**Kick-off: tracked carton handler with arm**

Our dealers supply warehouses where two people still lift cartons between roll cages and pallets. They want one machine for that work: a battery-driven tracked vehicle with a six-axis collaborative arm and a vacuum gripper. We plan 100 a year.

**Handling**
- Closed cartons of 400 × 300 × 300 mm, up to 25 kg, taken from above or by a side. Cartons up to 2 kg are also taken by a side while the gripper hangs down.
- With a carton held from above, reach 1.7 m from the arm's turning axis on every side. At 1.2 m, reach carton tops 0.5 to 1.8 m above the floor.
- Tool flange to ISO 9409-1-80-6-M8, so that dealers can fit other tools.

**Driving**
- At least 0.7 m/s, ramps of 1 in 8, turning on the spot, and 75 mm clear under the hull. The arm works on level floors only.
- At most 1.7 m long and 1.15 m wide with the arm folded, and 850 kg without a carton.
- 48 V supply, to suit the dealers' chargers, and 2.5 hours of steady handling on a charge.

**People**
- The aisles are shared. The machine stops for a person ahead, and moves at 0.3 m/s at most where it cannot sense one.
- The arm works only inside a guarded place, which gives us a two-channel contact.
- A stop must neither drop the carton nor let the arm sink. A trapped person must be freed with the drives dead.

**Site and service**
- Indoors, in cardboard dust.
- A dealer's fitter reaches battery, filters and fuses without lifting the bodywork, and changes an arm joint with hand tools.

# The design

## What 25 kg at arm's length asks

I allow 7 kg for the gripper, so the flange bears 32 kg. With links of 870 and 910 mm and a 134 mm wrist step, the tool axis reaches 1.91 m. Carton and gripper then ask 32 × 9.81 × 1.91 = 600 N m of the shoulder. The arm's own weight adds an estimated 480 N m.

Tipping is over a track's outer edge, 0.49 m from the middle. Load and arm pull with about 70 kg·m. At least 570 kg remain, and hold with 280 kg·m, a factor of 4.

Turning on the spot loads the tracks most. At 765 kg, friction 0.7 and 1.14 m of track on the floor, the resisting moment is 0.7 × 7,500 × 1.14 / 4 = 1,500 N m. Over 0.79 m between the tracks, that is 1.9 kN each.

## Where the arm, battery and air go

A steel hull lies between the tracks. A chassis plate at 400 mm carries controls, blower and a pedestal for the arm, under a hood with its deck at 860 mm. The shoulder axis is 1,084 mm up.

| Choice | Taken | Alternative | Why it loses |
|---|---|---|---|
| Arm's axis | middle of the vehicle | 0.5 m forward | reach past the rear falls from 1.13 to 0.63 m, less than a pallet's 0.8 m |
| Battery, 65 kg | in the hull, 109 mm up | on the chassis plate | must be lifted 400 mm, and competes with pedestal and arm controller |
| Joint reducer | hollow strain wave | planetary, 5' backlash | 2.8 mm of play at 1.91 m |
| Vacuum hose | outside the arm, 32 mm bore | through the joints | their wire tubes have 24 mm at most, and are needed for wires |
| Joint housing | sand casting | milled from solid | the largest starts as a 38 kg block |

## Tracks that turn on the spot

Each rubber belt is 190 mm wide, with 54 links at 60 mm pitch. A 16-tooth sprocket moves it 0.96 m a turn. The bought 1.5 kW gearmotor runs at 50 rpm for 0.8 m/s.

Four road wheels, a carrier wheel and an idler turn on axles that stand still. A beam on two outriggers holds the axles' outer ends. The idler has 15 mm of take-up, and 25 mm of slack for fitting the belt.

The sprocket is overhung. At peak the belt pulls 550 / 0.153 = 3.6 kN, which puts about 7.4 kN on the outer taper bearing, rated 52 kN. A 10 mm plate backs the hull's 5 mm wall there.

## Six joints from three sizes

Each joint stacks reducer, frameless motor, brake, two absolute encoders and driver board round a wire tube. All reducers are 160:1.

| Axis | Needed, N m | Rated / peak | Brake at output |
|---|---|---|---|
| Tracks, each | 290, turning | 220 / 550 | in the motor |
| J1 | acceleration only | 1,080 / 1,530 | 800 |
| J2 | 1,080; more with tool level | 1,080 / 1,530 | 1,440 |
| J3 | 475; 570 with tool level | 580 / 840 | 800 |
| J4 to J6 | up to 160 | 140 / 229 | 208 |

The wrist figure comes from a carton 513 mm out and the 134 mm step: 25 × 9.81 × 0.53 = 130 N m, plus gripper and last joint. It exceeds the rating, so level holds last only for the seconds of a move. The reducers' crossed roller bearings take the tilting moment; their rating is to be confirmed with the supplier.

The upper arm is a 160 × 5 mm tube. At its bored ends the peak gives 1,530,000 / 78,900 = 19 MPa, against a yield of about 115 MPa beside a weld; the welds' fatigue has to be worked out. Sag rather than static strength sets its size: the tip drops about 2 mm from this link's bending.

## Holding cardboard

The main field has 12 × 12 cups at 25 mm pitch and covers 299 × 299 mm. At 12 N a cup it pulls 1,728 N. Held by a side, 25 kg at 152 mm asks 4.8 N for peel and 3.4 N for shear of a top cup, a factor of 1.5. Four 50 mm side cups take the light cartons. Alone, they would let 2 kg tilt over their lower edge, 25 mm below their middle, which asks 39 of the 50 N a cup, a factor of 1.3. So an acetal rest on the manifold's side bears the carton 62 mm below their middle: 2 × 9.81 × 150 / 62 / 4 = 12 N for tilt and 10 N for shear make 22 N, a factor of 2.3. It stands 4 mm behind the lips, and the bellows draw the carton onto it.

Cardboard leaks, so I choose flow over depth: a 1.1 kW side channel blower, 1,400 L/min at most, relieved at -45 kPa.

## Stops that keep the carton

The blower is fed ahead of the safety contactors, so a stop leaves the vacuum on. A non-return valve slows the loss of vacuum if the blower fails. As leakage could then drop the carton, a horn in the end panel warns people off from the stop until the carton is let go; it runs on the 24 V, which a stop leaves on. The drives ramp down; after 0.8 s the enable line opens and spring brakes hold every joint. To free a person, a selector and a held button feed the chosen brakes straight from the battery.

A safety scanner looks ahead. A second one, on the battery door, looks back and stops the tracks, as a person lying behind could otherwise be run over; it costs about 30 mm in length. Each scanner must count only while the tracks run its way or turn, as a pallet close behind would otherwise keep the machine from driving off; how the safety controller reliably learns the way of travel has to be worked out. With the door open it would look aside, so a magnetic switch on the door's frame stops the tracks then. Nothing equivalent looks to the sides, so turning is held to 0.3 m/s, and backing too. That is the belts' speed: in a turn on the spot the tracks' corners, 0.90 m from the middle, sweep round at 0.3 × 0.90 / 0.395 = 0.68 m/s. The belts' limit for turns must therefore come down to 0.13 m/s.

## Wires and hose

Two power cores, a signal cable and a brake release cable run from board to board through the wire tubes. The hose climbs outside in holders, with a slack loop for J1. At the wrist it ends on a ring in which the gripper's adapter turns, so J6 never moves it. The rear scanner's lead rises beside the door's hinge, where the opening door does little more than twist it.

## Materials and processes at 100 a year

| Pieces | Material | Process | What it asks of the shape |
|---|---|---|---|
| Hull, chassis plate, beams | S235 | laser, folding, sawing, welding | flat blanks, threads in the plate |
| Hood, plinth, hatches, track covers | DC01, 2 mm | laser, folding | reliefs beside flanges |
| Deck | 5052-H32, 6 mm | laser | countersunk screws |
| Sprockets, idler discs | C45 | laser | flat profiles |
| Sprocket and idler hubs, axles, bearing housings | C45 | turning | round sections |
| Drive shafts | 42CrMo4 | turning, grinding | bearing journals |
| Joint housings, forearm elbow | A356 | sand casting, milling | 2.5 mm stock on machined faces |
| Arm tubes | 6061-T6 | sawing, boring | bored seats for pilots |
| Flanges, motor sleeves | 6061-T6 | turning | round sections |
| Motor shafts | 7075-T6 | turning, grinding | bearing journals |
| Joint caps | PC-ABS | injection moulding | 3 mm walls, 1° draft |
| Scanner niches, hose port | PA12 | powder sintering | no tool, so free curves |
| Suction manifold | 6061-T6 | milling | open pocket |
| Carton rest | acetal | milling | plain bar, sunk screw heads |

Battery, motors, reducers, bearings, brakes, blower, controllers and sensors are bought.

## Building and servicing it

Weld the hull, fit drives, wheels and tracks, then the battery. Add chassis plate, pedestal, controls and hood. Joints are built on the bench and stacked; radial screws hold each link, and a pin sets its angle.

The battery slides out through an end door, which opens to 143°, where its scanner comes up to the track. Seven screws free the deck lid, which gives access to the intake filters and, just behind its edge, the main fuse. Six free the nose hatch over the vacuum filter, valves and fuse board.

## Check against the brief

The model below still lacks the ledge that 25 kg held by a side calls for. It can't be released without it.

| Target | Verdict |
|---|---|
| 25 kg from above | the cups' 1,728 N are seven times the carton's 245 N, but how much of that leaky cardboard leaves is to be tested. J2's torque suffices at 1.7 m without the ledge that the next row asks for, if weighing confirms the arm's estimated 480 N m; 1,080 - 480 - 32 × 9.81 × 1.7 = 66 N m are left for that, or 4 kg, and its weight has to be checked against this. At 1.91 m all is used; the bearings' tilting load is to be confirmed |
| 25 kg by a side | missed. The factor of 1.5 is too low for leaky cardboard, so a ledge that swings under the carton must take its weight, which leaves 12 / 4.8 = 2.5 against peel. Its hinge, its drive and what locks it in a stop have to be worked out; the ledge adds to the load on wrist and shoulder, whose torque and brakes must be checked with it. Even then, slow moves only |
| 2 kg by a side | to be tested; about 22 of 50 N a cup with the rest below the cups, a factor of 2.3 |
| Reach 1.7 m | met by the links, 1.91 m with the wrist turned forward; the hose's slack in that position is to be tested |
| Tops at 0.5 to 1.8 m | met by the links, with 2.1 m possible at 1.2 m out; the hose's slack is to be tested here too |
| ISO flange | met for screws, pin, pilot and outside; the joint's socket needs 116 mm, so the tool's end is turned down to the standard's 100 |
| 0.7 m/s | met, 0.8 m/s |
| Ramp 1 in 8 | met, about 100 of 220 N m a track |
| Turning on the spot | to be tested; needs more than rated torque |
| 75 mm clearance | met, 86 mm |
| 1.7 × 1.15 m | met, about 1.57 × 1.03 m with both safety scanners; the folded elbow overhangs by 15 mm |
| 850 kg | to be weighed; budget 650 kg, summed pieces about 740 kg |
| 48 V | met by battery and drives; the buyer must still tell us whether the dealers' chargers suit lithium iron phosphate, and their plug our socket |
| 2.5 h | to be tested; 6 kWh / 1.8 kW = 3.3 h, with 0.4 kW assumed for the drives |
| People ahead; 0.3 m/s elsewhere | provided, to be tested; the choice of scanner by the way of travel has to be worked out. Missed in turns on the spot until the belts' limit is 0.13 m/s, and for an arm stretched out on the floor until each end has its safety edge |
| Guarded place | met; its two-channel contact enables the arm |
| Carton and arm held after a stop | met for cartons held from above; the brakes can hold the arm, J2's with 1,440 N m against 1,080, but how far it sinks before they bite is to be measured; missed with 25 kg held by a side, until the ledge bears it; with a failed blower, only as long as leakage allows. The horn warns people off for as long as a carton hangs; a leakage test must show how long it stays up once the blower has failed |
| Freeing a person | provided; the force to move a released joint or track by hand is to be tested, and the link must be propped first |
| Dust | to be tested; about a fifth of the air bypasses the filters, and the gaps that let it in have to be traced and sealed before release |
| Access and joint change | met for battery and filters; to be tested for a joint change and for the terminal blocks' fuses, up to 0.34 m behind the deck lid's edge |

Three weak spots remain. Both safety scanners look 187 mm above the floor: they should see the trunk of a person lying there, which is to be tested, but not an outstretched arm. That stays open: a safety edge low across each end, which stops the tracks, has to be added before release, and its give must cover the stopping distance. With the wrist folded back, J5 has only about 15° each way, so the handling moves have to be planned within that. In part of J1's travel, the shoulder brushes the rubber aerials aside; they must move out of its way.

design.py (build123d, millimetres) builds the pieces and their assembly, and ends with product, the parts list, where each made piece names the folder of its shop programs. Its other words: bodies: what moves as one, the first standing still; joins: how the copies of a body hold; joints: a tree, each at 0 in the pose drawn; couples: gears, screws, belts and cables; rolls: how it runs on the floor; cables: drawn only; order: each copy with the way it comes from, and how far; show: about six seconds of the product at work; along: threaded on before the wire is fixed; yearly: how many are made in a year; spec: the ratings, loads, sizes and flows of such a product; drives: what moves each axis; tools: tool points with their payload. Part 1 of 6:

FILE: design.py
"""Tracked carton handler with a six-axis collaborative arm and a vacuum gripper.

The origin is on the floor under J1. The battery door faces -y, the sloped nose +y.
"""
import functools
import math
from types import SimpleNamespace as Sizes

from build123d import *


# ---------------------------------------------------------------- threads
PITCH = {3: 0.5, 4: 0.7, 5: 0.8, 6: 1.0, 8: 1.25, 10: 1.5, 12: 1.75}
CLEAR = {3: 3.4, 4: 4.5, 5: 5.5, 6: 6.6, 8: 9, 10: 11, 12: 13.5}
HEAD = {3: 5.5, 4: 7, 5: 8.5, 6: 10, 8: 13, 10: 16, 12: 18}  # ISO 4762
COUNTERBORE = {3: 6.5, 4: 8, 5: 10, 6: 11, 8: 15, 12: 20}
BUTTON = {3: (5.7, 1.65), 4: (7.6, 2.2), 5: (9.5, 2.75), 6: (10.5, 3.3), 8: (14, 4.4)}  # ISO 7380
SINK = 2.24  # head of ISO 10642, in diameters
G18, G18_PITCH = 9.73, 0.907  # pipe thread G1/8
G34, G34_PITCH, G1, G1_PITCH = 26.44, 1.814, 33.25, 2.309  # pipe threads G3/4 and G1

# ---------------------------------------------------------------- fits, on the radius
SEAT_GRIP, JOURNAL_GRIP = 0.01, 0.007  # bearing seats N7, journals m5
THIN_GRIP, THIN_PLAY = 0.005, 0.008  # thin bearings: journals k5, seats H6
AXLE_PLAY = 0.005  # standing axles h6
SPIGOT_PLAY = 0.05
RUBBER_GRIP = 0.981  # a rubber ring's bore to its seat

# ---------------------------------------------------------------- hull
HULL_X, HULL_Y, HULL_Z, HULL_T, HULL_BEND = 266, 702, 86, 5, 6
END_T = 4
HATCH, HATCH_Z, HATCH_LAP, HATCH_T = (430, 256), 240, 19, 2  # to the gearmotors, in the far end
GUARD_SIZE, GUARD_Z, GUARD_PLUG = (80, 80, 95), 120, (25, 16, 18)  # the safety scanners on that hatch and on the door, their beams 187 above the floor; its plug's height, size and length
GUARD_SCREWS = [(x, z) for x in (-28, 28) for z in (12, 38)]
PLATE_X, PLATE_Y, PLATE_Z, PLATE_T, PLATE_RIM = 490, 740, 400, 4, 19  # chassis plate, by its top face
HULL_TOP = PLATE_Z - PLATE_T
RAIL_W, RAIL_T = 40, 12
RAIL_X = HULL_X - HULL_T - RAIL_W / 2
RAIL_SCREWS = (-660, -300, 300, 660)
DOOR_X, DOOR_Z0, DOOR_Z1, DOOR_GAP = 210, 104, 372, 2
DOOR_FACE = -HULL_Y - END_T
HINGE_Z, HINGE_HOLES, HINGE_T, HINGE_KNUCKLE = (150, 326), (13, 12), 2.5, 4
LOCK_AT, LOCK_D = (-140, 238), 19
RATING_AT, RATING_SIZE, RATING_SCREWS = (-16, 262), (108, 70), (48, 29)
DOOR_SWITCH, DOOR_SWITCH_AT, DOOR_SWITCH_SCREWS, SWITCH_PLATE_T = (26, 36, 13), (15.5, 124), 11, 6  # beside the door's free edge, and its magnet on the door
CHARGER_AT, CHARGER_SCREWS = (-239, 206), 55
CHARGE_FUSE_AT, CHARGE_FUSE, CHARGE_FUSE_SCREWS = (-655, 285), (80, 36, 36), 48  # inside the left wall
BATTERY_SIZE, BATTERY_Y, BATTERY_EARS = (370, 570, 230), -315, (140, 297)  # it slides out through the door
BATTERY_PLUGS, BATTERY_PLUG_Z, BATTERY_LIP = (-100, -30, 80), 170, 4  # charge, power and bus, toward the door
TRAY_SIZE, TRAY_Y, TRAY_T = (340, 684, 18), -348, 3

# ---------------------------------------------------------------- tracks
LINK, LINKS, TEETH, TOOTH_H = 60, 54, 16, 8
TRACK_W, TRACK_IN, TRACK_BODY, TRACK_OUT = 190, 147, 176, 187  # radii round the end wheels
WHEEL_Y = LINK * (LINKS - TEETH) / 4
AXLE_Z = TRACK_OUT
TRACK_MID, BEAM_AT, BEAM_T, COVER_AT, COVER_T = 129, 202, 8, 232, 2  # outward from the hull's side
ROAD_R, ROAD_W, TREAD_T, TREAD_W, WAIST_R = 80, 100, 8, 19, 36
ROAD_WHEELS = [(y, AXLE_Z - TRACK_IN + ROAD_R) for y in (-300, -100, 100, 300)] + [(0, AXLE_Z + TRACK_IN - ROAD_R)]
IDLER = (-WHEEL_Y, AXLE_Z)
OUTRIGGER, OUTRIGGER_Y, OUTRIGGER_Z, OUTRIGGER_SCREWS, RIB = (90, 20), (-180, 180), 250, 30, (50, 10)
COVER_BUFFER = (540, AXLE_Z)
TIGHTEN, SLACKEN, JACK_OFF, JACK_BLOCK, JACK_AT = 15, 25, 12, (24, 25, 40), 135
JACK_SCREW, END_FLOAT = 160, 0.5  # its head stands clear of the idler, behind a window in the beam
DISC_T, DISC_BORE, DISC_BOLTS, HUB_FLANGE = 20, 70, 48, (60, 14)
DRIVE_PILOT, DRIVE_BOLTS, DRIVE_FLANGE = 90, 63, (76, 14)
DRIVE_PLATE_Y, DRIVE_PLATE_T = 430, 10
DRIVE_WALL = HULL_T + DRIVE_PLATE_T
COVER_R, COVER_Y, RIM_D, RIM_WALL = 135, 575, 12, 1.5
COVER_SLOTS = (-385, -268, -151, 308, 425, 542)
COVER_SCREWS = [(-245, 104), (10, 100), (20, 172), (352, 200)]

# ---------------------------------------------------------------- body
BODY_X, BODY_Y, BODY_Z, DECK_Z, DECK_T = 500, 740, 460, 860, 6
CORNER, CORNER_RETURN = 52, 22
NOSE_Y, NOSE_Z = 480, 692
NOSE_HATCH, NOSE_HATCH_LAP = (840, 230), 20  # in the slope, over filter, valves and fuses
PANEL_T = 2
PANEL_TOP = DECK_Z - DECK_T
VENT_RINGS, VENT_STEP, VENT_HOLE = 12, 11.2, 5
END_VENTS = [(-217, 628), (217, 628)]
SIDE_VENTS = [(-452, 696), (247, 696)]
FAN_SIZE, FAN_DEPTH, FAN_SCREWS, FAN_BORE = 200, 60, 170, 192
FAN_PLATE_R, FAN_PLATE_T = 142, 1
FAN_SEAT = BODY_X - PANEL_T - FAN_PLATE_T
MAT_R, MAT_T, MAT_FRAME = 137, 10, 4
SONARS, SONAR_HOLE = [(-394, 514), (394, 514)], 30
SOCKETS = [(398, 769 - 37 * k) for k in range(6)] + [(362, 720), (364, 680), (372, 627)]
SOCKET_HOLE, START_AT, RELEASE_AT, FENCE_AT, SELECTOR_AT = 16, SOCKETS[3], *SOCKETS[6:]
SERVICE_PORTS = SOCKETS[:3] + SOCKETS[4:6]
HORN_AT = (0, 700)  # between the end vents, in a hole like the sonars'
ROCKER_AT, ROCKER_CUT = (397, 813), (46, 22)
STOP_Z, STOP_HOLE, LAMP_Z, LAMP_HOLE = 754, 22, 815, 12
TUBE, TUBE_WALL = 40, 3  # frame
FRAME_X, FRAME_TOP = 445, PANEL_TOP - PANEL_T
CROSS_Y, POST_Y = (-670, 450), (-600, -100, 430)
FOOT_SIZE, FOOT_SCREWS = (40, 100, 6), 37
DECK_SCREWS_SIDE, DECK_SCREWS_CROSS = (-560, -260, 40, 340), (-300, 0, 300)
INSERT_START, STRIP, STRIP_Y, STRIP_SCREWS = 36, (40, 260, 6), 290, (10, 100)  # behind the arm, so that the deck slides off
DECK_SEAM, DECK_GAP = -280, 0.5  # before the aerials: the near part lifts off by itself, over the intake filters and the main fuse
CLINCH_NUT, RIVET_NUT = (10.5, 12.7, 5.5, 2.2), (7, 12)  # hole, outside, height and shank for M8; hole and length for M5
PLINTH_T, PLINTH_FOOT, PLINTH_HOLE, DRIVER_HOLE = 2, 22, 12, 8
PLINTH_SIDE, PLINTH_SIDE_LIP, PLINTH_SIDE_SCREWS = (-690, 555), (-662, 555), (-640, -360, -60, 250, 510)
PLINTH_END, PLINTH_END_LIP, PLINTH_END_SCREWS = (-408, 450), (-408, 436), (-370, 20, 410)
HOOD_SEAL, HOOD_GAP, DECK_SEAL = (12, 6), 4, (8, 3)  # sponge under the hood's foot and round the arm plate, squeezed by a third
PLINTH_H = BODY_Z - PLATE_Z - HOOD_GAP
NICHE_Y, NICHE_WALL, NICHE_SCREWS, CORNER_SCREW, ROOF_T = 655, 2.5, [(396, 668), (396, 700)], (449, -690), 4
SCANNER_AT, SCANNER_R, SCANNER_H = (450, 714), 20, 50  # on opposite corners, in line with the end plinths
SCANNER_SCREWS, SCANNER_SOCKETS, SCANNER_LEAD = [(-30, 8), (16, -36)], [(-28, -34), (-12, -34)], 5
PEDESTAL_BASE, PEDESTAL_SCREWS = (532, 460, 12), (-200, -70, 70, 200)
COLUMN_D, COLUMN_WALL, GUSSET = 194, 6, (120, 320, 8)
ARM_PLATE_R, ARM_PLATE_T, ARM_PLATE_Z = 133, 24, 875
FOOT_BOLTS, FOOT_SEAT, FOOT_POCKET, BASE_H = 118, 16, (40, 10), 80  # a pocket round each bolt: width, corner
HOSE_D, HOSE_BORE, CUFF_SQUEEZE = 42, 32, 1
HOSE_EXIT, HOSE_HEADING, HOSE_NECK, ELBOW_H, ELBOW_R = (-88, 148), 140, 40, 36, 21  # behind the arm
CAMERA_EXIT, CABLE_GLAND = (-20, 205), 20
AERIALS, AERIAL_HOLE = [((-96, -234), 0, 205), ((-68, -243), 9, 190)], 10  # place, lean, length
PLATE_PASSAGES, PASSAGE_D = [(-165, -265), (165, -265), (-165, 270), (165, 270)], 60

# Bought units on the chassis plate and the hull's floor: middle, size, fins and sockets
UNITS = {
    "Arm controller": ((-130, -490), (440, 280, 230), 0, 6),
    "Computer": ((290, -470), (190, 240, 80), 12, 9),
    "Radio router": ((350, 170), (110, 110, 32), 0, 6),
    "Inertial sensor": ((-370, 340), (40, 50, 26), 0, 2),
    "Vacuum filter": ((344, 575), (130, 130, 220), 0, 0),
    "Changeover valve": ((125, 575), (70, 70, 105), 0, 0),
}
TRACK_DRIVERS, TRACK_DRIVER, DRIVER_SOCKETS = [(-135, 70), (135, 70)], (130, 150, 70), 5
BLOWER_AT, BLOWER_FEET, BLOWER_PORTS, BLOWER_END, BUFFER_H, BUFFER_STUD = (-215, 530), (110, 90), 45, 140, 20, 13
TAIL_R, TAIL_L, TAIL_Z, FILTER_INLET_Z, CHECK_VALVE_L = HOSE_BORE / 2, 25, 70, 170, 55  # hose tails of blower, valves and filter
TAIL_BEAD, CLIP_AT = (1, 4), 12  # a bead at each tail's tip, and behind it the middle of the hose's clip
DIN_X, DIN_Y, DIN_SCREWS = -345, (-285, 295), (-274, 280)
DIN_UNITS = {"Main fuse": ([-240], 36, 80, 2), "Precharge relay": ([-188], 36, 80, 2), "Terminal block": ([-130, 55], 50, 70, 4),
             "Contactor": ([-70, -5], 60, 115, 4), "Converter": ([125], 80, 125, 2), "Safety controller": ([215], 90, 110, 8)}  # places, width, height, terminals a side
FUSE_BOARD_AT, FUSE_BOARD, FUSE_BOARD_SCREWS, FUSE_BOARD_LIFT, BOARD_T = (125, 665), (80, 150), (35, 70), 12, 1.6  # it lies across the nose
FUSE_WAYS, FUSE_PITCH, FUSE_SOCKET_X = 8, 14, -22  # outputs along the inner edge, the input at the far end

# ---------------------------------------------------------------- arm
# A socket takes a spigot, held by radial screws under a flat rubber ring: radii, depth, screws.
SOCKET_L = Sizes(name="Large", ring=107, seat=104, bore=97, depth=20, m=6, screw=18, count=12)
SOCKET_E = Sizes(name="Elbow", ring=92, seat=89, bore=79, depth=18, m=6, screw=20, count=12)
SOCKET_M = Sizes(name="Medium", ring=83, seat=80, bore=73, depth=18, m=6, screw=18, count=12)
SOCKET_S = Sizes(name="Small", ring=58, seat=55.5, bore=50.5, depth=12, m=4, screw=12, count=8)
PIN, PIN_OUT, PIN_Z, PIN_ANGLE, NOTCH = (5, 10), 4, -5, 172.5, (5.04, 8.5)  # a pin in each spigot enters a notch in its socket
SEAM, CASTING_STOCK, CAP_WALL, CAP_DRAFT = 1, 2.5, 3, 1
GASKET_T, CAP_GAP = 3, 2  # the foam is squeezed by a third
CAP_SLEEVE = {3: 4.5, 5: 7, 6: 8}  # steel sleeves take the clamping force of the cap screws
CAP_TAB, CAP_TAB_ANGLES = (8, 2.2, 4), (45, 135, 225, 315)  # deep, thick, and long in the housing
GLIDE_SEAT, SPOT_DEPTH, WAVE_H = (1, 4), 2, 2

# What lies behind the motor, shared by the joints of a class
BIG = Sizes(name="Large", bearing=(40, 52, 7), snap=(19.25, 21.55, 1.5), shaft_bore=15, tube=(14, 12), flats=(19.5, 36), tail=17.5, ring=28,
            brake=(46, 22), disc=34, brake_bolts=40, m=4, brake_screw=25, posts=(54, 4, 45), post=(32, 12, 20), board=70, notch=46, seal=(70, 85, 7),
            reader_angles=(110, 195), brake_angle=165, cores=(6.2, 4.5, 4), rim=80, motor_socket=(0, -27.5), phase_step=(11, 0), sensor_socket=(56, -16),
            tube_socket=(0, 36), branch_socket=(46, 21), tube_signal=(-18, 22), branch_signal=(34, 50), release_socket=(24, 58), outlet=(-28, 0))
LITTLE = Sizes(name="Small", bearing=(25, 37, 7), snap=(12, 13.75, 1.2), shaft_bore=8.5, tube=(7.5, 6), flats=(12, 22), tail=10.5, ring=18,
               brake=(31, 14), disc=21.5, brake_bolts=26.5, m=3, brake_screw=20, posts=(37, 3, 60), post=(23, 12, 15), board=45, notch=32, seal=(45, 58, 7),
               reader_angles=(120, 240), brake_angle=205, cores=(2.8, 3, 2.8), rim=51, motor_socket=(15, -17), phase_step=(0, -6.6), sensor_socket=(27, 2),
               tube_socket=(0, 20), branch_socket=(33, 16), tube_signal=(-12, 22), branch_signal=(12, 23), release_socket=(27, 27), outlet=(-12, 28))

# A joint's z runs inward from the housing's output face, its x along the branch. Most round sizes are radii, but the motor's are diameters.
LARGE = Sizes(name="Large", r=111, wall=5, mid=128, branch=107, reach=156, top=251, slant=30, cut=174, edge=10, blend=8,
              output=SOCKET_L, socket=SOCKET_L, rear=BIG,
              size=50, ratio=160, reducer=107, bolts=100, spline=85, spline_bolts=77, race=89, teeth=63.5, m=8, count=12,
              levels=(4, 26, 56, 61, 69, 87), screw=60, output_screw=50, hub=(23, 29, 35, 5), shoulder=89,
              motor=(150, 25, 7.5, 116, 98, 36, 42), leads=(66, 13, 4.6), stack=79, sleeve=81, back=12, pillar=(6, 96, 145), spot=12)
MEDIUM = Sizes(name="Medium", r=94, wall=5, mid=104, branch=83, reach=128, top=204, slant=30, cut=137, edge=10, blend=8,
               output=SOCKET_E, socket=SOCKET_M, rear=BIG,
               size=40, ratio=160, reducer=85, bolts=79, spline=67.5, spline_bolts=61, race=70, teeth=50.8, m=6, count=12,
               levels=(4, 21, 45, 49, 56, 72), screw=50, output_screw=40, hub=(23, 28, 35, 4), shoulder=70,
               motor=(115, 30, 6.5, 87, 72, 24, 28), leads=(50.5, 11, 3.6), stack=65, sleeve=62.5, back=12, pillar=(5, 79, 115), spot=12)
SMALL = Sizes(name="Small", r=60, wall=4.5, mid=60, branch=56.5, reach=73, top=138, slant=20, cut=99, edge=7, blend=0,
              output=SOCKET_S, socket=SOCKET_S, rear=LITTLE,
              size=25, ratio=160, reducer=55, bolts=51, spline=42.5, spline_bolts=37.5, race=44, teeth=31.8, m=4, count=8,
              levels=(3, 14, 30, 33, 38, 50), screw=35, output_screw=30, hub=(15, 19, 22.5, 3), shoulder=47.5,
              motor=(85, 13, 5.5, 63, 51, 18, 20), leads=(36, 8, 2.3), stack=48, sleeve=46, back=9, pillar=(3, 51, 75), spot=8)
for j in (LARGE, MEDIUM, SMALL):
    j.face, j.race_z, j.brim_z, j.sleeve_z, j.seat_z, j.shoulder_z = j.levels
    j.stack_end = j.stack + j.motor[1]
    j.wall_z = j.stack_end + j.motor[2] + 1.5  # inside of the motor sleeve's back wall
    j.back_z = j.wall_z + j.back
    j.bearing_z = j.back_z - j.rear.bearing[2]
    j.plate_z = j.back_z + j.rear.post[0]  # encoder plate
    j.board_z = j.plate_z + 2 + j.rear.post[1]
    j.lid_z = j.board_z + BOARD_T + j.rear.post[2]  # cable plate
    j.plug_z = (j.board_z + BOARD_T + j.lid_z) / 2
    j.pillar_z = j.shoulder_z - SPOT_DEPTH
    j.pillar_top = j.pillar_z + j.pillar[2]
for r in (BIG, LITTLE):
    r.rim_socket = r.board - 7
PILLAR_ANGLES, SNAP_ROOM, TUBE_STOP = (90, 180, 270), 3.5, 3
TUBE_HUB, TUBE_HUB_SCREWS, TUBE_SEAT = (27.5, 9.3), 23, 17  # the small flanges are thin: a hub gives the wire tube its seat; head and sleeve
TYPE_PLATE, TYPE_PLATE_Z = (40, 50, 0.5), 4  # on J1, opposite the branch: degrees, height, thickness
READER, READER_SCREWS, RING_H, SET_SCREW, SET_SCREW_Z, SET_SCREW_ANGLE = (12, 22, 6), 7.5, 7, (3, 6), (2.2, 4.3), 155
GAP_PAD_T, HEAT_BLOCK_Y, HEAT_BLOCK_SCREWS, HEAT_BLOCK_SINK = 1, -54.5, [(x, -52.5) for x in (-11, 11)], 14
HEAT_BLOCK = (66, 15, BIG.post[0] + 2 + BIG.post[1] - GAP_PAD_T)  # from the motor sleeve up to the large boards' transistors

UPPER_ARM, FOREARM = 870, 910
UPPER_R, UPPER_WALL, FORE_R, FORE_WALL = 80, 5, 64, 4
CONE_L, COLLAR_L, CUFF_L, PILOT_L = 22, 26, 20, 15
TUBE_SKIM, WELD_STOCK = 0.75, 0.5  # a tube's ends are bored true for the pilots; spigots and shoulders are finished after welding
RIM_T, RIM_W, RIM_SCREWS = 4, 8, 100.5  # the rim of the shoulder cone, with its ring of small screws
ELBOW_RISE, ELBOW_RUN, ELBOW_WALL = 110, 185, 5
# Sections of the forearm's elbow: the point on the inside of the bend, and the one on the outside (x, z)
ELBOW_ROWS = [((92, 19), (-92, 19)), ((93, 26), (-88, 58)), ((97, 34), (-64, 110)), ((105, 40), (-16, 156)),
              ((120, 44), (55, 180)), ((150, 46), (125, 178)), ((ELBOW_RUN, ELBOW_RISE - FORE_R), (ELBOW_RUN, ELBOW_RISE + FORE_R))]
HOLDER_R, HOLDER_W, HOLDER_OFF, HOLDER_SCREWS, BAND_W, BAND_T, PAD_T = 54, 36, 60, 38, 12, 0.6, 3
UPPER_HOLDERS = [(200, 100), (680, 123)]  # along the link, and round it
FORE_HOLDERS = [(204, -13), (778, -19)]
CAMERA_SIZE, CAMERA_X, CAMERA_LIFT, CAMERA_BASE_T, CAMERA_SPACER = (170, 60, 96), -20, 14, 8, 20
BRACKET_W, BRACKET_D, BRACKET_H, BRACKET_T = 90, 55, 120, 3
BRACKET_POSTS, BRACKET_SCREWS = (35, 44), [(x, z) for x in (-30, 30) for z in (35, 90)]
CLAMP_ANGLE, CLAMP_AT, CLAMP_SCREW, CLAMP_SIZE, CAMERA_CABLE = 117, 124, 98, (18, 38), 11

SHOULDER_HEADING, UPPER_LEAN, FOREARM_DROP, GRIPPER_HEADING = 158, 24.5, 3.5, 18.5

# ---------------------------------------------------------------- gripper
TOOL_L, TOOL_R, TOOL_BOLTS, TOOL_PILOT, DOWEL_ANGLE = 27, 50, 40, 25, 30  # ISO 9409-1-80-6-M8
ADAPTER_L, ADAPTER_R, ADAPTER_FLANGE, ADAPTER_BOLTS, AIR_R = 112, 28, (50, 10), 21.5, 14
AIR_BORE, AIR_HOLE, DUCT_DEPTH = 11, 20, 9
PORT_Z, PORT_ANGLE, PORT_D, PORT_BORE = -54, -112.5, 26, 19  # the port stands still with the J6 housing, at this angle from its branch
PORT_SEAT, PORT_WALL = -3, 3  # the level on which the hose's cuff lands
STAY_T, STAY_ANGLE, STAY_SCREWS, STAY_SPOT = 6, 17, 11, 0.5  # the port's stay, behind the hose: half angles of its width and of its screws
SWIVEL_R, SWIVEL_L, SWIVEL_PLAY, SWIVEL_GROOVE = 44, 66, 0.1, (33, 28)  # the adapter turns in this ring, whose groove carries the air
DUCT_RING, DUCT_GLAND, PORT_RING, PORT_GLAND = (27.5, 2), (15.55, 2.7), (22, 2.5), (36, 39.4)  # O-rings, squeezed by a fifth
SWIVEL_RING, SWIVEL_GLAND, SWIVEL_GLANDS = (56, 3), (30.5, 4), (-22, 22)  # squeezed by a sixth
LEAD_WELL, LEAD_HOLE, LEAD_Z, TOOL_PLUG = (22, 8), (17.5, 8), -100, (8, 1, 6, 9)  # the lead runs down the adapter to a socket: thread, pitch, in, out
HEAD_X, HEAD_Y, HEAD_T = (-75, 145), (-88, 125), 10
HEAD_WINDOWS = [((48, 120), (-52, 92)), ((-55, 25), (50, 92))]
POST_L, POST_SIZE, POSTS = 76, (32, 20), [(-50, -75), (92, -75)]
MANIFOLD, MANIFOLD_X, POCKET, LID_T = (304, 314, 20), 30, (290, 290, 15), 4
REST, REST_SCREWS, REST_GRIP = (200, 14), 34, 6  # takes the tilt of a carton on the side cups, 4 behind their lips
POCKET_RIB, POCKET_RIBS = (220, 6), (-50, 50)  # they bear the air's 3.8 kN on lid and floor
SEAL_T, SEAL_REBATE = 1.5, (4, 1.2)  # the lid lands on metal and squeezes the seal by a fifth
LID_SCREWS = [(MANIFOLD_X + 68 * k, y) for k in range(-2, 3) for y in (-153, 153)]
CUP_D, CUP_PITCH, CUP_ROWS, CUP_H, STEM_H = 24, 25, (12, 12), 38, 12  # rows behind the first
NIPPLE_R, NIPPLE_L, BEAD_R = 3.5, 5, 4.8  # a cup snaps over the bead on its stem
SIDE_BAR_T, SIDE_BAR_SCREWS, SIDE_CUPS, SIDE_CUP_D = 16, (-66, 34.5, 136), (-45, 8, 61, 114), 50
LID_PORTS = [(32, -75), (128, -75)]
CARTON, CARTON_AT = (400, 300, 305), (79, -195)

FLIP = Rot(180, 0, 0)
DOWN = (Align.CENTER, Align.CENTER, Align.MAX)
UP = (Align.CENTER, Align.CENTER, Align.MIN)


# ================================================================ sketches and features
def outline(points, plane=Plane.XY):
    """A face through corners (u, v), or (u, v, radius) where a corner is round."""
    marks = []
    for k, corner in enumerate(points):
        at, radius = Vector(*corner[:2]), corner[2] if len(corner) > 2 else 0
        back, on = ((Vector(*points[i % len(points)][:2]) - at).normalized() for i in (k - 1, k + 1))
        half = math.radians(back.get_angle(on)) / 2
        run = radius / math.tan(half)
        marks.append([at + back * run, at + (back + on).normalized() * (radius / math.sin(half) - radius), at + on * run] if radius else [at])
    edges = [Edge.make_three_point_arc(*m) for m in marks if len(m) == 3]
    edges += [Edge.make_line(a[-1], b[0]) for a, b in zip(marks, marks[1:] + marks[:1]) if (a[-1] - b[0]).length > 1e-6]
    return plane * Face(Wire.combine(edges)[0])


def section(points):
    """The half section of a round piece through corners (r, z), or (r, z, chamfer)."""
    corners = []
    for k, corner in enumerate(points):
        at = Vector(*corner[:2])
        ways = [(Vector(*points[i % len(points)][:2]) - at).normalized() for i in (k - 1, k + 1)]
        corners += [tuple(at + w * corner[2])[:2] for w in ways] if len(corner) > 2 else [corner]
    return outline(corners, Plane.XZ)


def folded(line, t, radius, plane):
    """The section of a sheet of thickness t that lies to the left of the line, bent to an inside radius."""
    points = [Vector(*p) for p in line]
    ways = [(b - a).normalized() for a, b in zip(points, points[1:])]
    near, far = [], []
    for k, at in enumerate(points):
        before, after = ways[max(k - 1, 0)], ways[min(k, len(ways) - 1)]
        left = Vector(-before.Y - after.Y, before.X + after.X) / (1 + before.dot(after))
        turn = before.cross(after).Z
        near.append((at.X, at.Y, 0 if abs(turn) < 1e-9 else radius + t * (turn > 0)))
        far.append((at.X + left.X * t, at.Y + left.Y * t, 0 if abs(turn) < 1e-9 else radius + t * (turn < 0)))
    return outline(near + far[::-1], plane)


def bolt_circle(radius, count, z=0, start=0, down=False):
    """Places on a circle that look up, or down."""
    return [Rot(0, 0, start + 360 * k / count) * Pos(radius, 0, z) * (FLIP if down else Location()) for k in range(count)]


def spokes(radius, count, z):
    """Places round a cylinder that look outward, between those of a bolt circle."""
    return [Rot(0, 0, 360 * (k + 0.5) / count) * Pos(radius, 0, z) * Rot(0, 90, 0) for k in range(count)]


def corners(x, y, at=(0, 0)):
    return [(at[0] + i * x, at[1] + k * y) for i in (-1, 1) for k in (-1, 1)]


def level(points, z):
    return [Pos(x, y, z) for x, y in points]


def polar(radius, angle):
    return radius * math.cos(math.radians(angle)), radius * math.sin(math.radians(angle))


def holes(places, d, depth):
    with Locations(*places):
        Cylinder(d / 2, depth, align=DOWN, mode=Mode.SUBTRACT)


def blind_threads(places, m, depth):
    holes(places, m, depth)
    holes(places, m - PITCH[m], depth + 3 * PITCH[m])


def countersinks(places, m, depth, below=0):
    mouth, bore = SINK * m / 2 + below, CLEAR[m] / 2
    tool = make_round([(0, 0.5), (mouth + 0.5, 0.5), (bore, bore - mouth), (bore, -depth), (0, -depth)])
    with Locations(*places):
        add(tool, mode=Mode.SUBTRACT)


def block(x, y, z, mode=Mode.ADD):
    with Locations((x[0], y[0], z[0])):
        Box(x[1] - x[0], y[1] - y[0], z[1] - z[0], align=Align.MIN, mode=mode)


def make_round(points):
    with BuildPart() as piece:
        revolve(section(points), Axis.Z)
    return piece.part


def make_ring(inner, outer, length, edge=0):
    edge = (edge,) if edge else ()
    return make_round([(inner, 0, *edge), (outer, 0, *edge), (outer, length, *edge), (inner, length, *edge)])


# ================================================================ standard parts
def make_o_ring(bore, cord):
    with BuildPart() as ring:
        Torus((bore + cord) / 2, cord / 2)
    return ring.part


def make_screw(standard, m, length):
    """Origin under the head (countersunk: at its top), shank toward -z."""
    tip = [(0, -length), (m / 2, -length, m / 10)]
    if standard == "ISO4762":
        top, head = m, [(m / 2, 0), (HEAD[m] / 2, 0), (HEAD[m] / 2, m, m / 10), (0, m)]
    elif standard == "ISO7380":
        d, top = BUTTON[m]
        head = [(m / 2, 0), (d / 2, 0), (d / 2, 0.15 * top), (0.45 * d, 0.4 * top), (0.33 * d, 0.78 * top), (0.2 * d + 0.1 * m, top), (0, top)]
    elif standard == "ISO10642":
        top, head = 0, [(m / 2, (m - SINK * m) / 2), (SINK * m / 2, 0), (0, 0)]
    elif standard == "ISO4026":
        top, head = 0, [(m / 2, 0), (0, 0)]
    else:
        top, head = 0.64 * m, [(m / 2, 0), (0, 0)]
    with BuildPart() as screw:
        revolve(section(tip + head), Axis.Z)
        with BuildSketch(Plane.XY.offset(top)):
            RegularPolygon({"ISO4762": 0.4 * m, "ISO4026": 0.25 * m, "ISO4017": HEAD[m] / 2}.get(standard, 0.3 * m), 6, major_radius=False)
        if standard == "ISO4017":
            extrude(amount=-top)
        else:
            extrude(amount=-0.38 * m, mode=Mode.SUBTRACT)
    return screw.part


def make_nut(d, flats, height):
    with BuildPart() as nut:
        with BuildSketch():
            RegularPolygon(flats / 2, 6, major_radius=False)
            Circle(d / 2, mode=Mode.SUBTRACT)
        extrude(amount=height)
    return nut.part


STANDOFF = {3: (5.5, 6), 4: (7, 8), 5: (8, 8), 6: (10, 10), 8: (13, 8)}  # across flats, stud


def make_standoff(m, length):
    flats, stud = STANDOFF[m]
    with BuildPart() as standoff:
        with BuildSketch():
            RegularPolygon(flats / 2, 6, major_radius=False)
        extrude(amount=length)
        Cylinder(m / 2, stud, align=DOWN)
        holes([Pos(0, 0, length)], m, min(length - 3, 3 * m))
    return standoff.part


def make_dowel(d, length):
    return make_round([(0, 0), (d / 2, 0, d / 10), (d / 2, length, d / 10), (0, length)])


def make_snap_ring(inner, outer, thick):
    with BuildPart() as ring:
        add(make_ring(inner, outer, thick))
        block((0, outer), (-2, 2), (0, thick), Mode.SUBTRACT)
    return ring.part


def make_key(width, height, length):
    with BuildPart() as key:  # DIN 6885 A
        with BuildSketch(Plane.YZ):
            SlotOverall(length, width, rotation=90)
        extrude(amount=height)
    return key.part


# ================================================================ hull
def on_side(side, y, z, out=0):
    """A place on the hull's right (1) or left (-1) side that looks outward."""
    return Pos(side * (HULL_X + out), y, z) * Rot(0, 90 * side, 0)


def on_end(x, z, y):
    """A place on a face that looks toward -y."""
    return Pos(x, y, z) * Rot(90, 0, 0)


def ear_holes(size, at=(0, 0)):
    return corners(size[0] / 2 + 8, size[1] / 2 - 12, at)


def tension_slot():
    with BuildSketch() as slot:
        with Locations((IDLER[0] + (SLACKEN - TIGHTEN) / 2, IDLER[1])):
            SlotCenterToCenter(TIGHTEN + SLACKEN, CLEAR[12])
    return slot.sketch


CHARGE_FUSE_SEAT = on_side(-1, *CHARGE_FUSE_AT, -HULL_T) * FLIP


def charge_fuse_screws(z):
    return [Pos(k * CHARGE_FUSE_SCREWS, 0, z) for k in (-1, 1)]


def drive_holes(place, depth):
    holes([place], DRIVE_PILOT + 0.4, depth)
    holes([place * p for p in bolt_circle(DRIVE_BOLTS, 4, start=45)], CLEAR[10], depth)


def make_hull_tub():
    with BuildPart() as tub:
        line = [(-HULL_X, HULL_TOP), (-HULL_X, HULL_Z), (HULL_X, HULL_Z), (HULL_X, HULL_TOP)]
        extrude(folded(line, HULL_T, HULL_BEND, Plane.XZ), amount=HULL_Y, both=True)
        for side in (1, -1):
            holes([on_side(side, *at) for at in ROAD_WHEELS], CLEAR[12], HULL_T)
            drive_holes(on_side(side, WHEEL_Y, AXLE_Z), HULL_T)
        extrude(Plane.YZ * tension_slot(), amount=HULL_X, both=True, mode=Mode.SUBTRACT)
        holes(level([p for at in TRACK_DRIVERS for p in ear_holes(TRACK_DRIVER, at)], HULL_Z + HULL_T), 4, HULL_T)
        holes([CHARGE_FUSE_SEAT * p for p in charge_fuse_screws(0)], 4, HULL_T)
    return tub.part


def make_drive_plate():
    """It backs the hull's wall behind the overhung sprocket, from the floor's bend to the rail and the hull's end."""
    low, high = HULL_Z + HULL_T + HULL_BEND, HULL_TOP - RAIL_T
    with BuildPart() as plate:
        extrude(outline([(DRIVE_PLATE_Y, low, 10), (HULL_Y, low), (HULL_Y, high), (DRIVE_PLATE_Y, high, 10)]), amount=DRIVE_PLATE_T, dir=(0, 0, 1))
        drive_holes(Pos(WHEEL_Y, AXLE_Z, DRIVE_PLATE_T), DRIVE_PLATE_T)
    return plate.part


def hull_end_outline():
    round_ = HULL_T + HULL_BEND
    return outline([(-HULL_X, HULL_TOP), (-HULL_X, HULL_Z, round_), (HULL_X, HULL_Z, round_), (HULL_X, HULL_TOP)])


def hinge_screws(leaf):
    """On the door (-1) or on the frame (1)."""
    return [(DOOR_X + leaf * HINGE_HOLES[0], z + k * HINGE_HOLES[1]) for z in HINGE_Z for k in (-1, 1)]


def switch_screws(leaf):
    """Of the magnet on the door (-1), or of the switch on the frame (1)."""
    return [(-DOOR_X - leaf * DOOR_SWITCH_AT[0], DOOR_SWITCH_AT[1] + k * DOOR_SWITCH_SCREWS) for k in (-1, 1)]


def switch_seat(leaf):
    """On the inside of door or frame, looking into the hull."""
    return on_end(-DOOR_X - leaf * DOOR_SWITCH_AT[0], DOOR_SWITCH_AT[1], -HULL_Y) * FLIP


def make_door_switch():
    """The switch, or its magnet, which has the same case."""
    width, length, height = DOOR_SWITCH
    places = [Pos(0, k * DOOR_SWITCH_SCREWS, height) for k in (-1, 1)]
    with BuildPart() as switch:
        Box(width, length, height, align=UP)
        holes(places, CLEAR[4], height)
        holes(places, COUNTERBORE[4], height - 4)
    return switch.part


def make_switch_plate():
    """It lies behind the switch and takes its screws from outside, as the hull's rail leaves them no way in."""
    with BuildPart() as plate:
        Box(*DOOR_SWITCH[:2], SWITCH_PLATE_T, align=UP)
        holes([Pos(0, k * DOOR_SWITCH_SCREWS, SWITCH_PLATE_T) for k in (-1, 1)], 4, SWITCH_PLATE_T)
    return plate.part


def make_door_frame():
    with BuildPart() as frame:
        extrude(hull_end_outline(), amount=END_T, dir=(0, 0, 1))
        with BuildSketch():
            with Locations((0, (DOOR_Z0 + DOOR_Z1) / 2)):
                RectangleRounded(2 * DOOR_X + DOOR_GAP, DOOR_Z1 - DOOR_Z0 + DOOR_GAP, 3)
        extrude(amount=END_T, mode=Mode.SUBTRACT)
        holes(level(hinge_screws(1) + [(CHARGER_AT[0], CHARGER_AT[1] + k * CHARGER_SCREWS) for k in (-1, 1)], END_T), 4, END_T)
        holes(level([CHARGER_AT], END_T), 26, END_T)
        holes(level(switch_screws(1), END_T), CLEAR[4], END_T)
    return frame.part


HATCH_SCREWS = [(i * (HATCH[0] + HATCH_LAP) / 2, HATCH_Z + k * (HATCH[1] + HATCH_LAP) / 2) for i in (-1, 0, 1) for k in (-1, 0, 1) if i or k]


def make_hull_end():
    with BuildPart() as end:
        extrude(hull_end_outline(), amount=END_T, dir=(0, 0, 1))
        with BuildSketch():
            with Locations((0, HATCH_Z)):
                RectangleRounded(*HATCH, 10)
        extrude(amount=END_T, mode=Mode.SUBTRACT)
        holes(level(HATCH_SCREWS, END_T), 4, END_T)
    return end.part


def make_hatch():
    with BuildPart() as hatch:
        with BuildSketch():
            with Locations((0, HATCH_Z)):
                RectangleRounded(*[size + 2 * HATCH_LAP for size in HATCH], 8)
        extrude(amount=HATCH_T)
        holes(level(HATCH_SCREWS, HATCH_T), CLEAR[4], HATCH_T)
        holes([Pos(x, GUARD_Z + z, HATCH_T) for x, z in GUARD_SCREWS], CLEAR[5], HATCH_T)
        holes([Pos(0, GUARD_Z + GUARD_PLUG[0], HATCH_T)], GUARD_PLUG[1] + 4, HATCH_T)
    return hatch.part


def guard_screws(y):
    return [on_end(x, z, y) for x, z in GUARD_SCREWS]


def make_safety_scanner():
    """Its back lies on y = 0; the window is the cone above the case."""
    (width, depth, height), (plug_z, plug_d, plug_l), case = GUARD_SIZE, GUARD_PLUG, 50
    with BuildPart() as scanner:
        block((-width / 2, width / 2), (0, depth), (0, case))
        fillet(scanner.edges().filter_by(Axis.Z).group_by(Axis.Y)[-1], 16)
        with Locations((0, depth / 2, case)):
            add(make_round([(0, 0), (31, 0), (38, height - case - 10), (38, height - case, 2), (0, height - case)]))
        holes(guard_screws(0), 5, 10)
        with Locations(on_end(0, plug_z, 0)):
            Cylinder(plug_d / 2, plug_l, align=UP)
    return scanner.part


def make_hull_rib():
    """It stands inside the hull's wall, behind an outrigger, and leads its moment into floor and rail."""
    (depth, thick), height = RIB, HULL_TOP - RAIL_T - HULL_Z - HULL_T
    with BuildPart() as rib:
        extrude(outline([(10, 0), (depth, 0), (depth, height, 6), (0, height), (0, 10)]), amount=thick / 2, both=True)
    return rib.part


def outrigger_screws(z):
    return [Pos(k * OUTRIGGER_SCREWS, 0, z) for k in (-1, 1)]


def make_outrigger():
    """It reaches through the track's loop and carries the beam, so that each axle is held at both ends."""
    with BuildPart() as outrigger:
        Box(*OUTRIGGER, BEAM_AT, align=UP)
        blind_threads(outrigger_screws(BEAM_AT), 12, 25)
    return outrigger.part


def make_hull_rail():
    with BuildPart() as rail:
        Box(RAIL_W, 2 * HULL_Y, RAIL_T, align=DOWN)
        holes([Pos(0, y) for y in RAIL_SCREWS], 8, RAIL_T)
        holes([Pos(0, y) for y in PEDESTAL_SCREWS], 12, RAIL_T)
    return rail.part


BATTERY_SCREWS = [(k * BATTERY_EARS[0], -BATTERY_EARS[1]) for k in (-1, 1)]


def make_battery_tray():
    width, length, height = TRAY_SIZE
    with BuildPart() as tray:
        line = [(width / 2, 0), (width / 2, height), (-width / 2, height), (-width / 2, 0)]
        extrude(folded(line, TRAY_T, TRAY_T, Plane.XZ), amount=length / 2, both=True)
        holes([Pos(x, y + BATTERY_Y - TRAY_Y, height) for x, y in BATTERY_SCREWS], CLINCH_NUT[0], TRAY_T)
    return tray.part


def make_battery_hook():
    """The far lip of the battery's foot slides under it."""
    top = TRAY_SIZE[2] + BATTERY_LIP + 0.7
    with BuildPart() as hook:
        extrude(folded([(-18, top), (0, top), (0, 0)], TRAY_T, TRAY_T, Plane.YZ), amount=50, both=True)
    return hook.part


def make_battery():
    width, length, height = BATTERY_SIZE
    with BuildPart() as battery:
        with BuildSketch():
            RectangleRounded(width, length, 10)
        extrude(amount=height)
        Box(2 * BATTERY_EARS[0] + 30, 2 * BATTERY_EARS[1] + 20, BATTERY_LIP, align=UP)
        holes(level(BATTERY_SCREWS, BATTERY_LIP), CLEAR[8], BATTERY_LIP)
        with Locations(*[(x, -length / 2, BATTERY_PLUG_Z) for x in BATTERY_PLUGS]):
            Box(36, 40, 24)  # plugs
    return battery.part


def make_door():
    with BuildPart() as door:
        with BuildSketch():
            with Locations((0, (DOOR_Z0 + DOOR_Z1) / 2)):
                RectangleRounded(2 * DOOR_X - DOOR_GAP, DOOR_Z1 - DOOR_Z0 - DOOR_GAP, 3)
        extrude(amount=END_T)
        holes(level(hinge_screws(-1), END_T), 4, END_T)
        holes(level(corners(*RATING_SCREWS, RATING_AT), END_T), 3, END_T)
        holes(level([LOCK_AT], END_T), LOCK_D + 0.3, END_T)
        holes(level(switch_screws(-1), END_T), 4, END_T)
        holes([Pos(x, GUARD_Z + z, END_T) for x, z in GUARD_SCREWS], CLEAR[5], END_T)
        holes([Pos(0, GUARD_Z + GUARD_PLUG[0], END_T)], GUARD_PLUG[1] + 4, END_T)
    return door.part


def make_door_stop():
    with BuildPart() as stop:
        Box(20, 60, END_T, align=DOWN)
    return stop.part


def make_rating_plate():
    with BuildPart() as plate:
        with BuildSketch():
            RectangleRounded(*RATING_SIZE, 4)
        extrude(amount=1)
        holes(level(corners(*RATING_SCREWS), 1), CLEAR[3], 1)
    return plate.part


def make_hinge_leaf(leaf):
    """The frame's leaf (1) has the outer knuckles and the pin, the door's (-1) the middle one."""
    pin = Pos(0, 0, HINGE_KNUCKLE) * Rot(90, 0, 0)
    with BuildPart() as half:
        block(sorted((leaf * 2, leaf * 20)), (-20, 20), (0, HINGE_T))
        with Locations(pin):
            Cylinder(HINGE_KNUCKLE + 0.2, 41, mode=Mode.SUBTRACT)
        for y in ((-14, 14) if leaf > 0 else (0,)):
            width = 12 if leaf > 0 else 15.8
            block(sorted((0, leaf * 6)), (y - width / 2, y + width / 2), (0, HINGE_T))
            with Locations(Pos(0, y) * pin):
                Cylinder(HINGE_KNUCKLE, width)
        with Locations(pin):
            Cylinder(2 if leaf > 0 else 2.03, 40, mode=Mode.ADD if leaf > 0 else Mode.SUBTRACT)
        holes(level([(leaf * HINGE_HOLES[0], k * HINGE_HOLES[1]) for k in (-1, 1)], HINGE_T), CLEAR[4], HINGE_T)
    return half.part


def make_lock_case():
    with BuildPart() as case:
        with BuildSketch():
            RectangleRounded(28, 84, 5)
        extrude(amount=3)
        Cylinder(LOCK_D / 2, 14, align=DOWN)
        Cylinder(5.05, 40, mode=Mode.SUBTRACT)
    return case.part


def make_lock_handle():
    with BuildPart() as handle:
        revolve(section([(0, -14.1), (5, -14.1), (5, 3.1), (9, 3.1), (9, 6), (0, 6)]), Axis.Z)
        block((-4, 4), (-30, 8), (4, 9))
        Box(7, 7, 17, align=DOWN)
        holes([Pos(0, 0, -17) * FLIP], 4, 8)
    return handle.part


def make_lock_tongue():
    reach = DOOR_X + LOCK_AT[0] - 2
    with BuildPart() as tongue:
        line = [(9, -14.1), (-22, -14.1), (-40, -2 * END_T), (-reach, -2 * END_T)]
        extrude(folded(line, 2.9, 1, Plane.XZ), amount=9, both=True)
        Box(7.06, 7.06, 17, align=DOWN, mode=Mode.SUBTRACT)
    return tongue.part


def make_charge_socket():
    with BuildPart() as socket:
        with BuildSketch():
            RectangleRounded(40, 2 * CHARGER_SCREWS + 16, 5)
        extrude(amount=4)
        with BuildSketch():
            RectangleRounded(34, 92, 6)
        extrude(amount=36)
        chamfer(socket.faces().sort_by(Axis.Z)[-1].edges(), 4)
        with Locations((0, -28, 22), (0, 28, 22)):
            Box(42, 10, 32)  # bails over the lid
        Cylinder(12, 20, align=DOWN)
        holes(level([(0, k * CHARGER_SCREWS) for k in (-1, 1)], 4), CLEAR[4], 4)
    return socket.part


def make_charge_fuse():
    with BuildPart() as fuse:
        Box(2 * CHARGE_FUSE_SCREWS + 14, CHARGE_FUSE[1], 3, align=UP)
        Box(*CHARGE_FUSE, align=UP)
        holes(charge_fuse_screws(3), CLEAR[4], 3)
    return fuse.part


# ================================================================ running gear
def link_place(run):
    """The place on the track's pitch line so far from the top of the sprocket, at the wheel's middle, looking outward."""
    bend, straight = LINK * TEETH / 2, 2 * WHEEL_Y
    half, run = divmod(run, bend + straight)
    place = Pos(0, WHEEL_Y) * Rot(-180 * min(run, bend) / bend, 0, 0) * Pos(0, max(run - bend, 0))
    return Rot(180 * half, 0, 0) * place


def make_track():
    lug = [(-24, TRACK_BODY - 4), (24, TRACK_BODY - 4), (18, TRACK_OUT), (-18, TRACK_OUT)]
    horn = [(-11, TRACK_IN + 3), (11, TRACK_IN + 3), (5, TRACK_IN - 22), (-5, TRACK_IN - 22)]
    with BuildPart() as track:
        with BuildSketch(Plane.YZ):
            SlotCenterToCenter(2 * WHEEL_Y, 2 * TRACK_BODY)
            SlotCenterToCenter(2 * WHEEL_Y, 2 * TRACK_IN, mode=Mode.SUBTRACT)
        extrude(amount=TRACK_W / 2, both=True)
        lugs, horns = [], []
        for k in range(LINKS):
            on, between = link_place(LINK * k), link_place(LINK * (k + 0.5))
            lugs += [on * outline(lug, Plane.YZ.offset(-TRACK_W / 2)), between * outline(lug, Plane.YZ.offset(4))]
            horns += [between * outline(horn, Plane.YZ.offset(x)) for x in (-29, 13)]
        extrude(lugs, amount=TRACK_W / 2 - 4, dir=(1, 0, 0))
        extrude(horns, amount=16, dir=(1, 0, 0))
        with Locations(*[link_place(LINK * k) * Pos(0, 0, TRACK_IN + TOOTH_H + 2) for k in range(LINKS)]):
            Box(DISC_T + 4, 30, TOOTH_H + 5, align=DOWN, mode=Mode.SUBTRACT)  # pockets for the teeth
    return track.part


def make_wheel_disc(toothed):
    """The sprocket, or the plain idler."""
    with BuildPart() as disc:
        with BuildSketch() as rim:
            Circle(TRACK_IN)
            if toothed:
                with PolarLocations(0, TEETH):
                    Polygon((TRACK_IN - 4, -14), (TRACK_IN + TOOTH_H, -10), (TRACK_IN + TOOTH_H, 10), (TRACK_IN - 4, 14), align=None)
                fillet(rim.vertices(), 2)
            Circle(DISC_BORE / 2 + 0.2, mode=Mode.SUBTRACT)
            with PolarLocations(96, 8):
                Circle(27, mode=Mode.SUBTRACT)
        extrude(amount=DISC_T)
        holes(bolt_circle(DISC_BOLTS, 6, DISC_T), CLEAR[10], DISC_T)
    return disc.part


def wheel_bore():
    """Seats for a 6205 at each end; the outer one is deeper than its ring, which stops when the inner rings meet their sleeve."""
    end, seat = ROAD_W / 2, 26 - SEAT_GRIP
    return [(seat, end, 0.5), (seat, end - 15 - END_FLOAT), (22, end - 15 - END_FLOAT), (22, 15 - end), (seat, 15 - end), (seat, -end, 0.5)]


def make_road_wheel():
    end, rim = ROAD_W / 2, ROAD_R - TREAD_T
    return make_round([(rim, -end, 1), (rim, TREAD_W - end), (WAIST_R, TREAD_W - end), (WAIST_R, end - TREAD_W), (rim, end - TREAD_W), (rim, end, 1)] + wheel_bore())


def hub_outside(start, end):
    (flange, thick), r = HUB_FLANGE, DISC_BORE / 2
    return [(r, start, 1), (r, -DISC_T / 2 - thick), (flange, -DISC_T / 2 - thick, 1), (flange, -DISC_T / 2, 1), (r, -DISC_T / 2), (r, end, 1)]


def make_idler_hub():
    with BuildPart() as hub:
        revolve(section(hub_outside(-ROAD_W / 2, ROAD_W / 2) + wheel_bore()), Axis.Z)
        holes(bolt_circle(DISC_BOLTS, 6, -DISC_T / 2), 10, HUB_FLANGE[1])
    return hub.part


HUB_START, HUB_END, HUB_KEY, HUB_KEYWAY, GEAR_KEY = -40, 35, (12, 8, 63), 23.3, (10, 8, 56)  # from the track's middle
TAPER_BEARING, TAPER_AT, SHAFT_TAIL = (40, 68, 19), (-3, 57), -DRIVE_WALL - 70  # 32008; from the hull's side
LOCK_NUT_H, LOCK_GRUB = 11, (6, 8)  # the nut stands out of the housing, so that a hook spanner sets it and a key locks it, on the bench
SHAFT_THREAD = TAPER_AT[0] - LOCK_NUT_H, TAPER_AT[0] + 2


def make_sprocket_hub():
    with BuildPart() as hub:
        revolve(section(hub_outside(HUB_START, HUB_END) + [(20, HUB_END, 0.5), (20, HUB_START, 0.5)]), Axis.Z)
        holes(bolt_circle(DISC_BOLTS, 6, -DISC_T / 2), 10, HUB_FLANGE[1])
        block((0, HUB_KEYWAY), (-HUB_KEY[0] / 2, HUB_KEY[0] / 2), (HUB_START, HUB_END), Mode.SUBTRACT)
    return hub.part


KEYWAYS = [(HUB_KEY, 15, TRACK_MID + (HUB_START + HUB_END) / 2), (GEAR_KEY, 12.5, SHAFT_TAIL / 2 - DRIVE_WALL / 2)]  # key, its floor, its middle

def make_drive_shaft():
    collar, end = TRACK_MID + HUB_START, TRACK_MID + HUB_END - 1
    bearing, journal = TAPER_AT[1] + TAPER_BEARING[2], TAPER_BEARING[0] / 2 + JOURNAL_GRIP
    with BuildPart() as shaft:  # M40 x 1.5 for the lock nut
        revolve(section([(0, SHAFT_TAIL), (17.48, SHAFT_TAIL, 1), (17.48, SHAFT_THREAD[0]), (journal, SHAFT_THREAD[0], 1), (journal, bearing), (25, bearing, 1), (25, collar, 1),
                         (19.98, collar), (19.98, end, 1), (0, end)]), Axis.Z)
        blind_threads([Pos(0, 0, end)], 12, 24)
        for key, floor, middle in KEYWAYS:
            with Locations((floor, 0, middle)):
                add(make_key(*key), mode=Mode.SUBTRACT)
    return shaft.part


def make_bearing_housing():
    (flange, thick), seat, end = DRIVE_FLANGE, TAPER_BEARING[1] / 2 - SEAT_GRIP, TRACK_MID + HUB_START - 3
    with BuildPart() as housing:
        revolve(section([(DRIVE_PILOT / 2, 1 - HULL_T, 1), (DRIVE_PILOT / 2, 0), (flange, 0, 1), (flange, thick, 1), (44, thick), (44, end, 1),
                         (seat, end, 1), (seat, TAPER_AT[1]), (30, TAPER_AT[1]), (30, TAPER_AT[0] + TAPER_BEARING[2]),
                         (seat, TAPER_AT[0] + TAPER_BEARING[2]), (seat, 1 - HULL_T, 1)]), Axis.Z)
        holes(bolt_circle(DRIVE_BOLTS, 4, thick, 45), CLEAR[10], thick)
    return housing.part


def make_taper_ring(cup):
    """The cone with its rollers, or the cup; the cone's back is at z = 0."""
    bore, outside, width = TAPER_BEARING
    if cup:
        return make_round([(31.05, 4.5), (outside / 2, 4.5), (outside / 2, width), (27.55, width)])
    return make_round([(bore / 2, 0), (26, 0), (26, 2), (31, 4.5), (27.5, width), (bore / 2, width)])


def lock_grub(radius):
    return Rot(0, 0, 45) * Pos(radius, 0, 4.5) * Rot(0, 90, 0)


def make_lock_nut():
    with BuildPart() as nut:  # KMK 8; the insert under its grub screw is left off
        revolve(section([(20, 0), (29, 0), (29, LOCK_NUT_H - 2), (25, LOCK_NUT_H), (20, LOCK_NUT_H)]), Axis.Z)
        with PolarLocations(29, 4):
            Box(5, 6, 3 * LOCK_NUT_H, mode=Mode.SUBTRACT)
        holes([lock_grub(29)], LOCK_GRUB[0], 10)
    return nut.part


def make_gearbox():
    """Its face lies on z = 0, the body below; the motor's flange looks along -y."""
    with BuildPart() as gearbox:
        with BuildSketch():
            RectangleRounded(160, 170, 16)
        extrude(amount=-150)
        with Locations(Pos(0, -85, -80) * Rot(90, 0, 0)):
            Cylinder(60, 70, align=UP)  # planetary stage
        add(make_round([(0, 0), (30.05, 0), (30.05, -59.9), (55, -59.9), (55, -100.1), (0, -100.1)]), mode=Mode.SUBTRACT)
        holes(bolt_circle(DRIVE_BOLTS, 4, start=45), 10, 20)
    return gearbox.part


def make_gearbox_output():
    with BuildPart() as output:
        revolve(section([(17.5, 0), (17.5, -80), (0, -80), (0, -100), (54, -100), (54, -60), (30, -60), (30, 0)]), Axis.Z)
        block((0, 20.8), (-GEAR_KEY[0] / 2, GEAR_KEY[0] / 2), (-80, 0), Mode.SUBTRACT)
    return output.part


def make_track_motor():
    with BuildPart() as motor:  # 130 mm frame
        with BuildSketch():
            RectangleRounded(130, 130, 18)
        extrude(amount=150)
        Cylinder(58, 185, align=UP)  # brake
        Cylinder(40, 205, align=UP)  # encoder
        with Locations((0, -65, 125), (0, -65, 85)):
            Box(30, 36, 28)  # sockets
    return motor.part
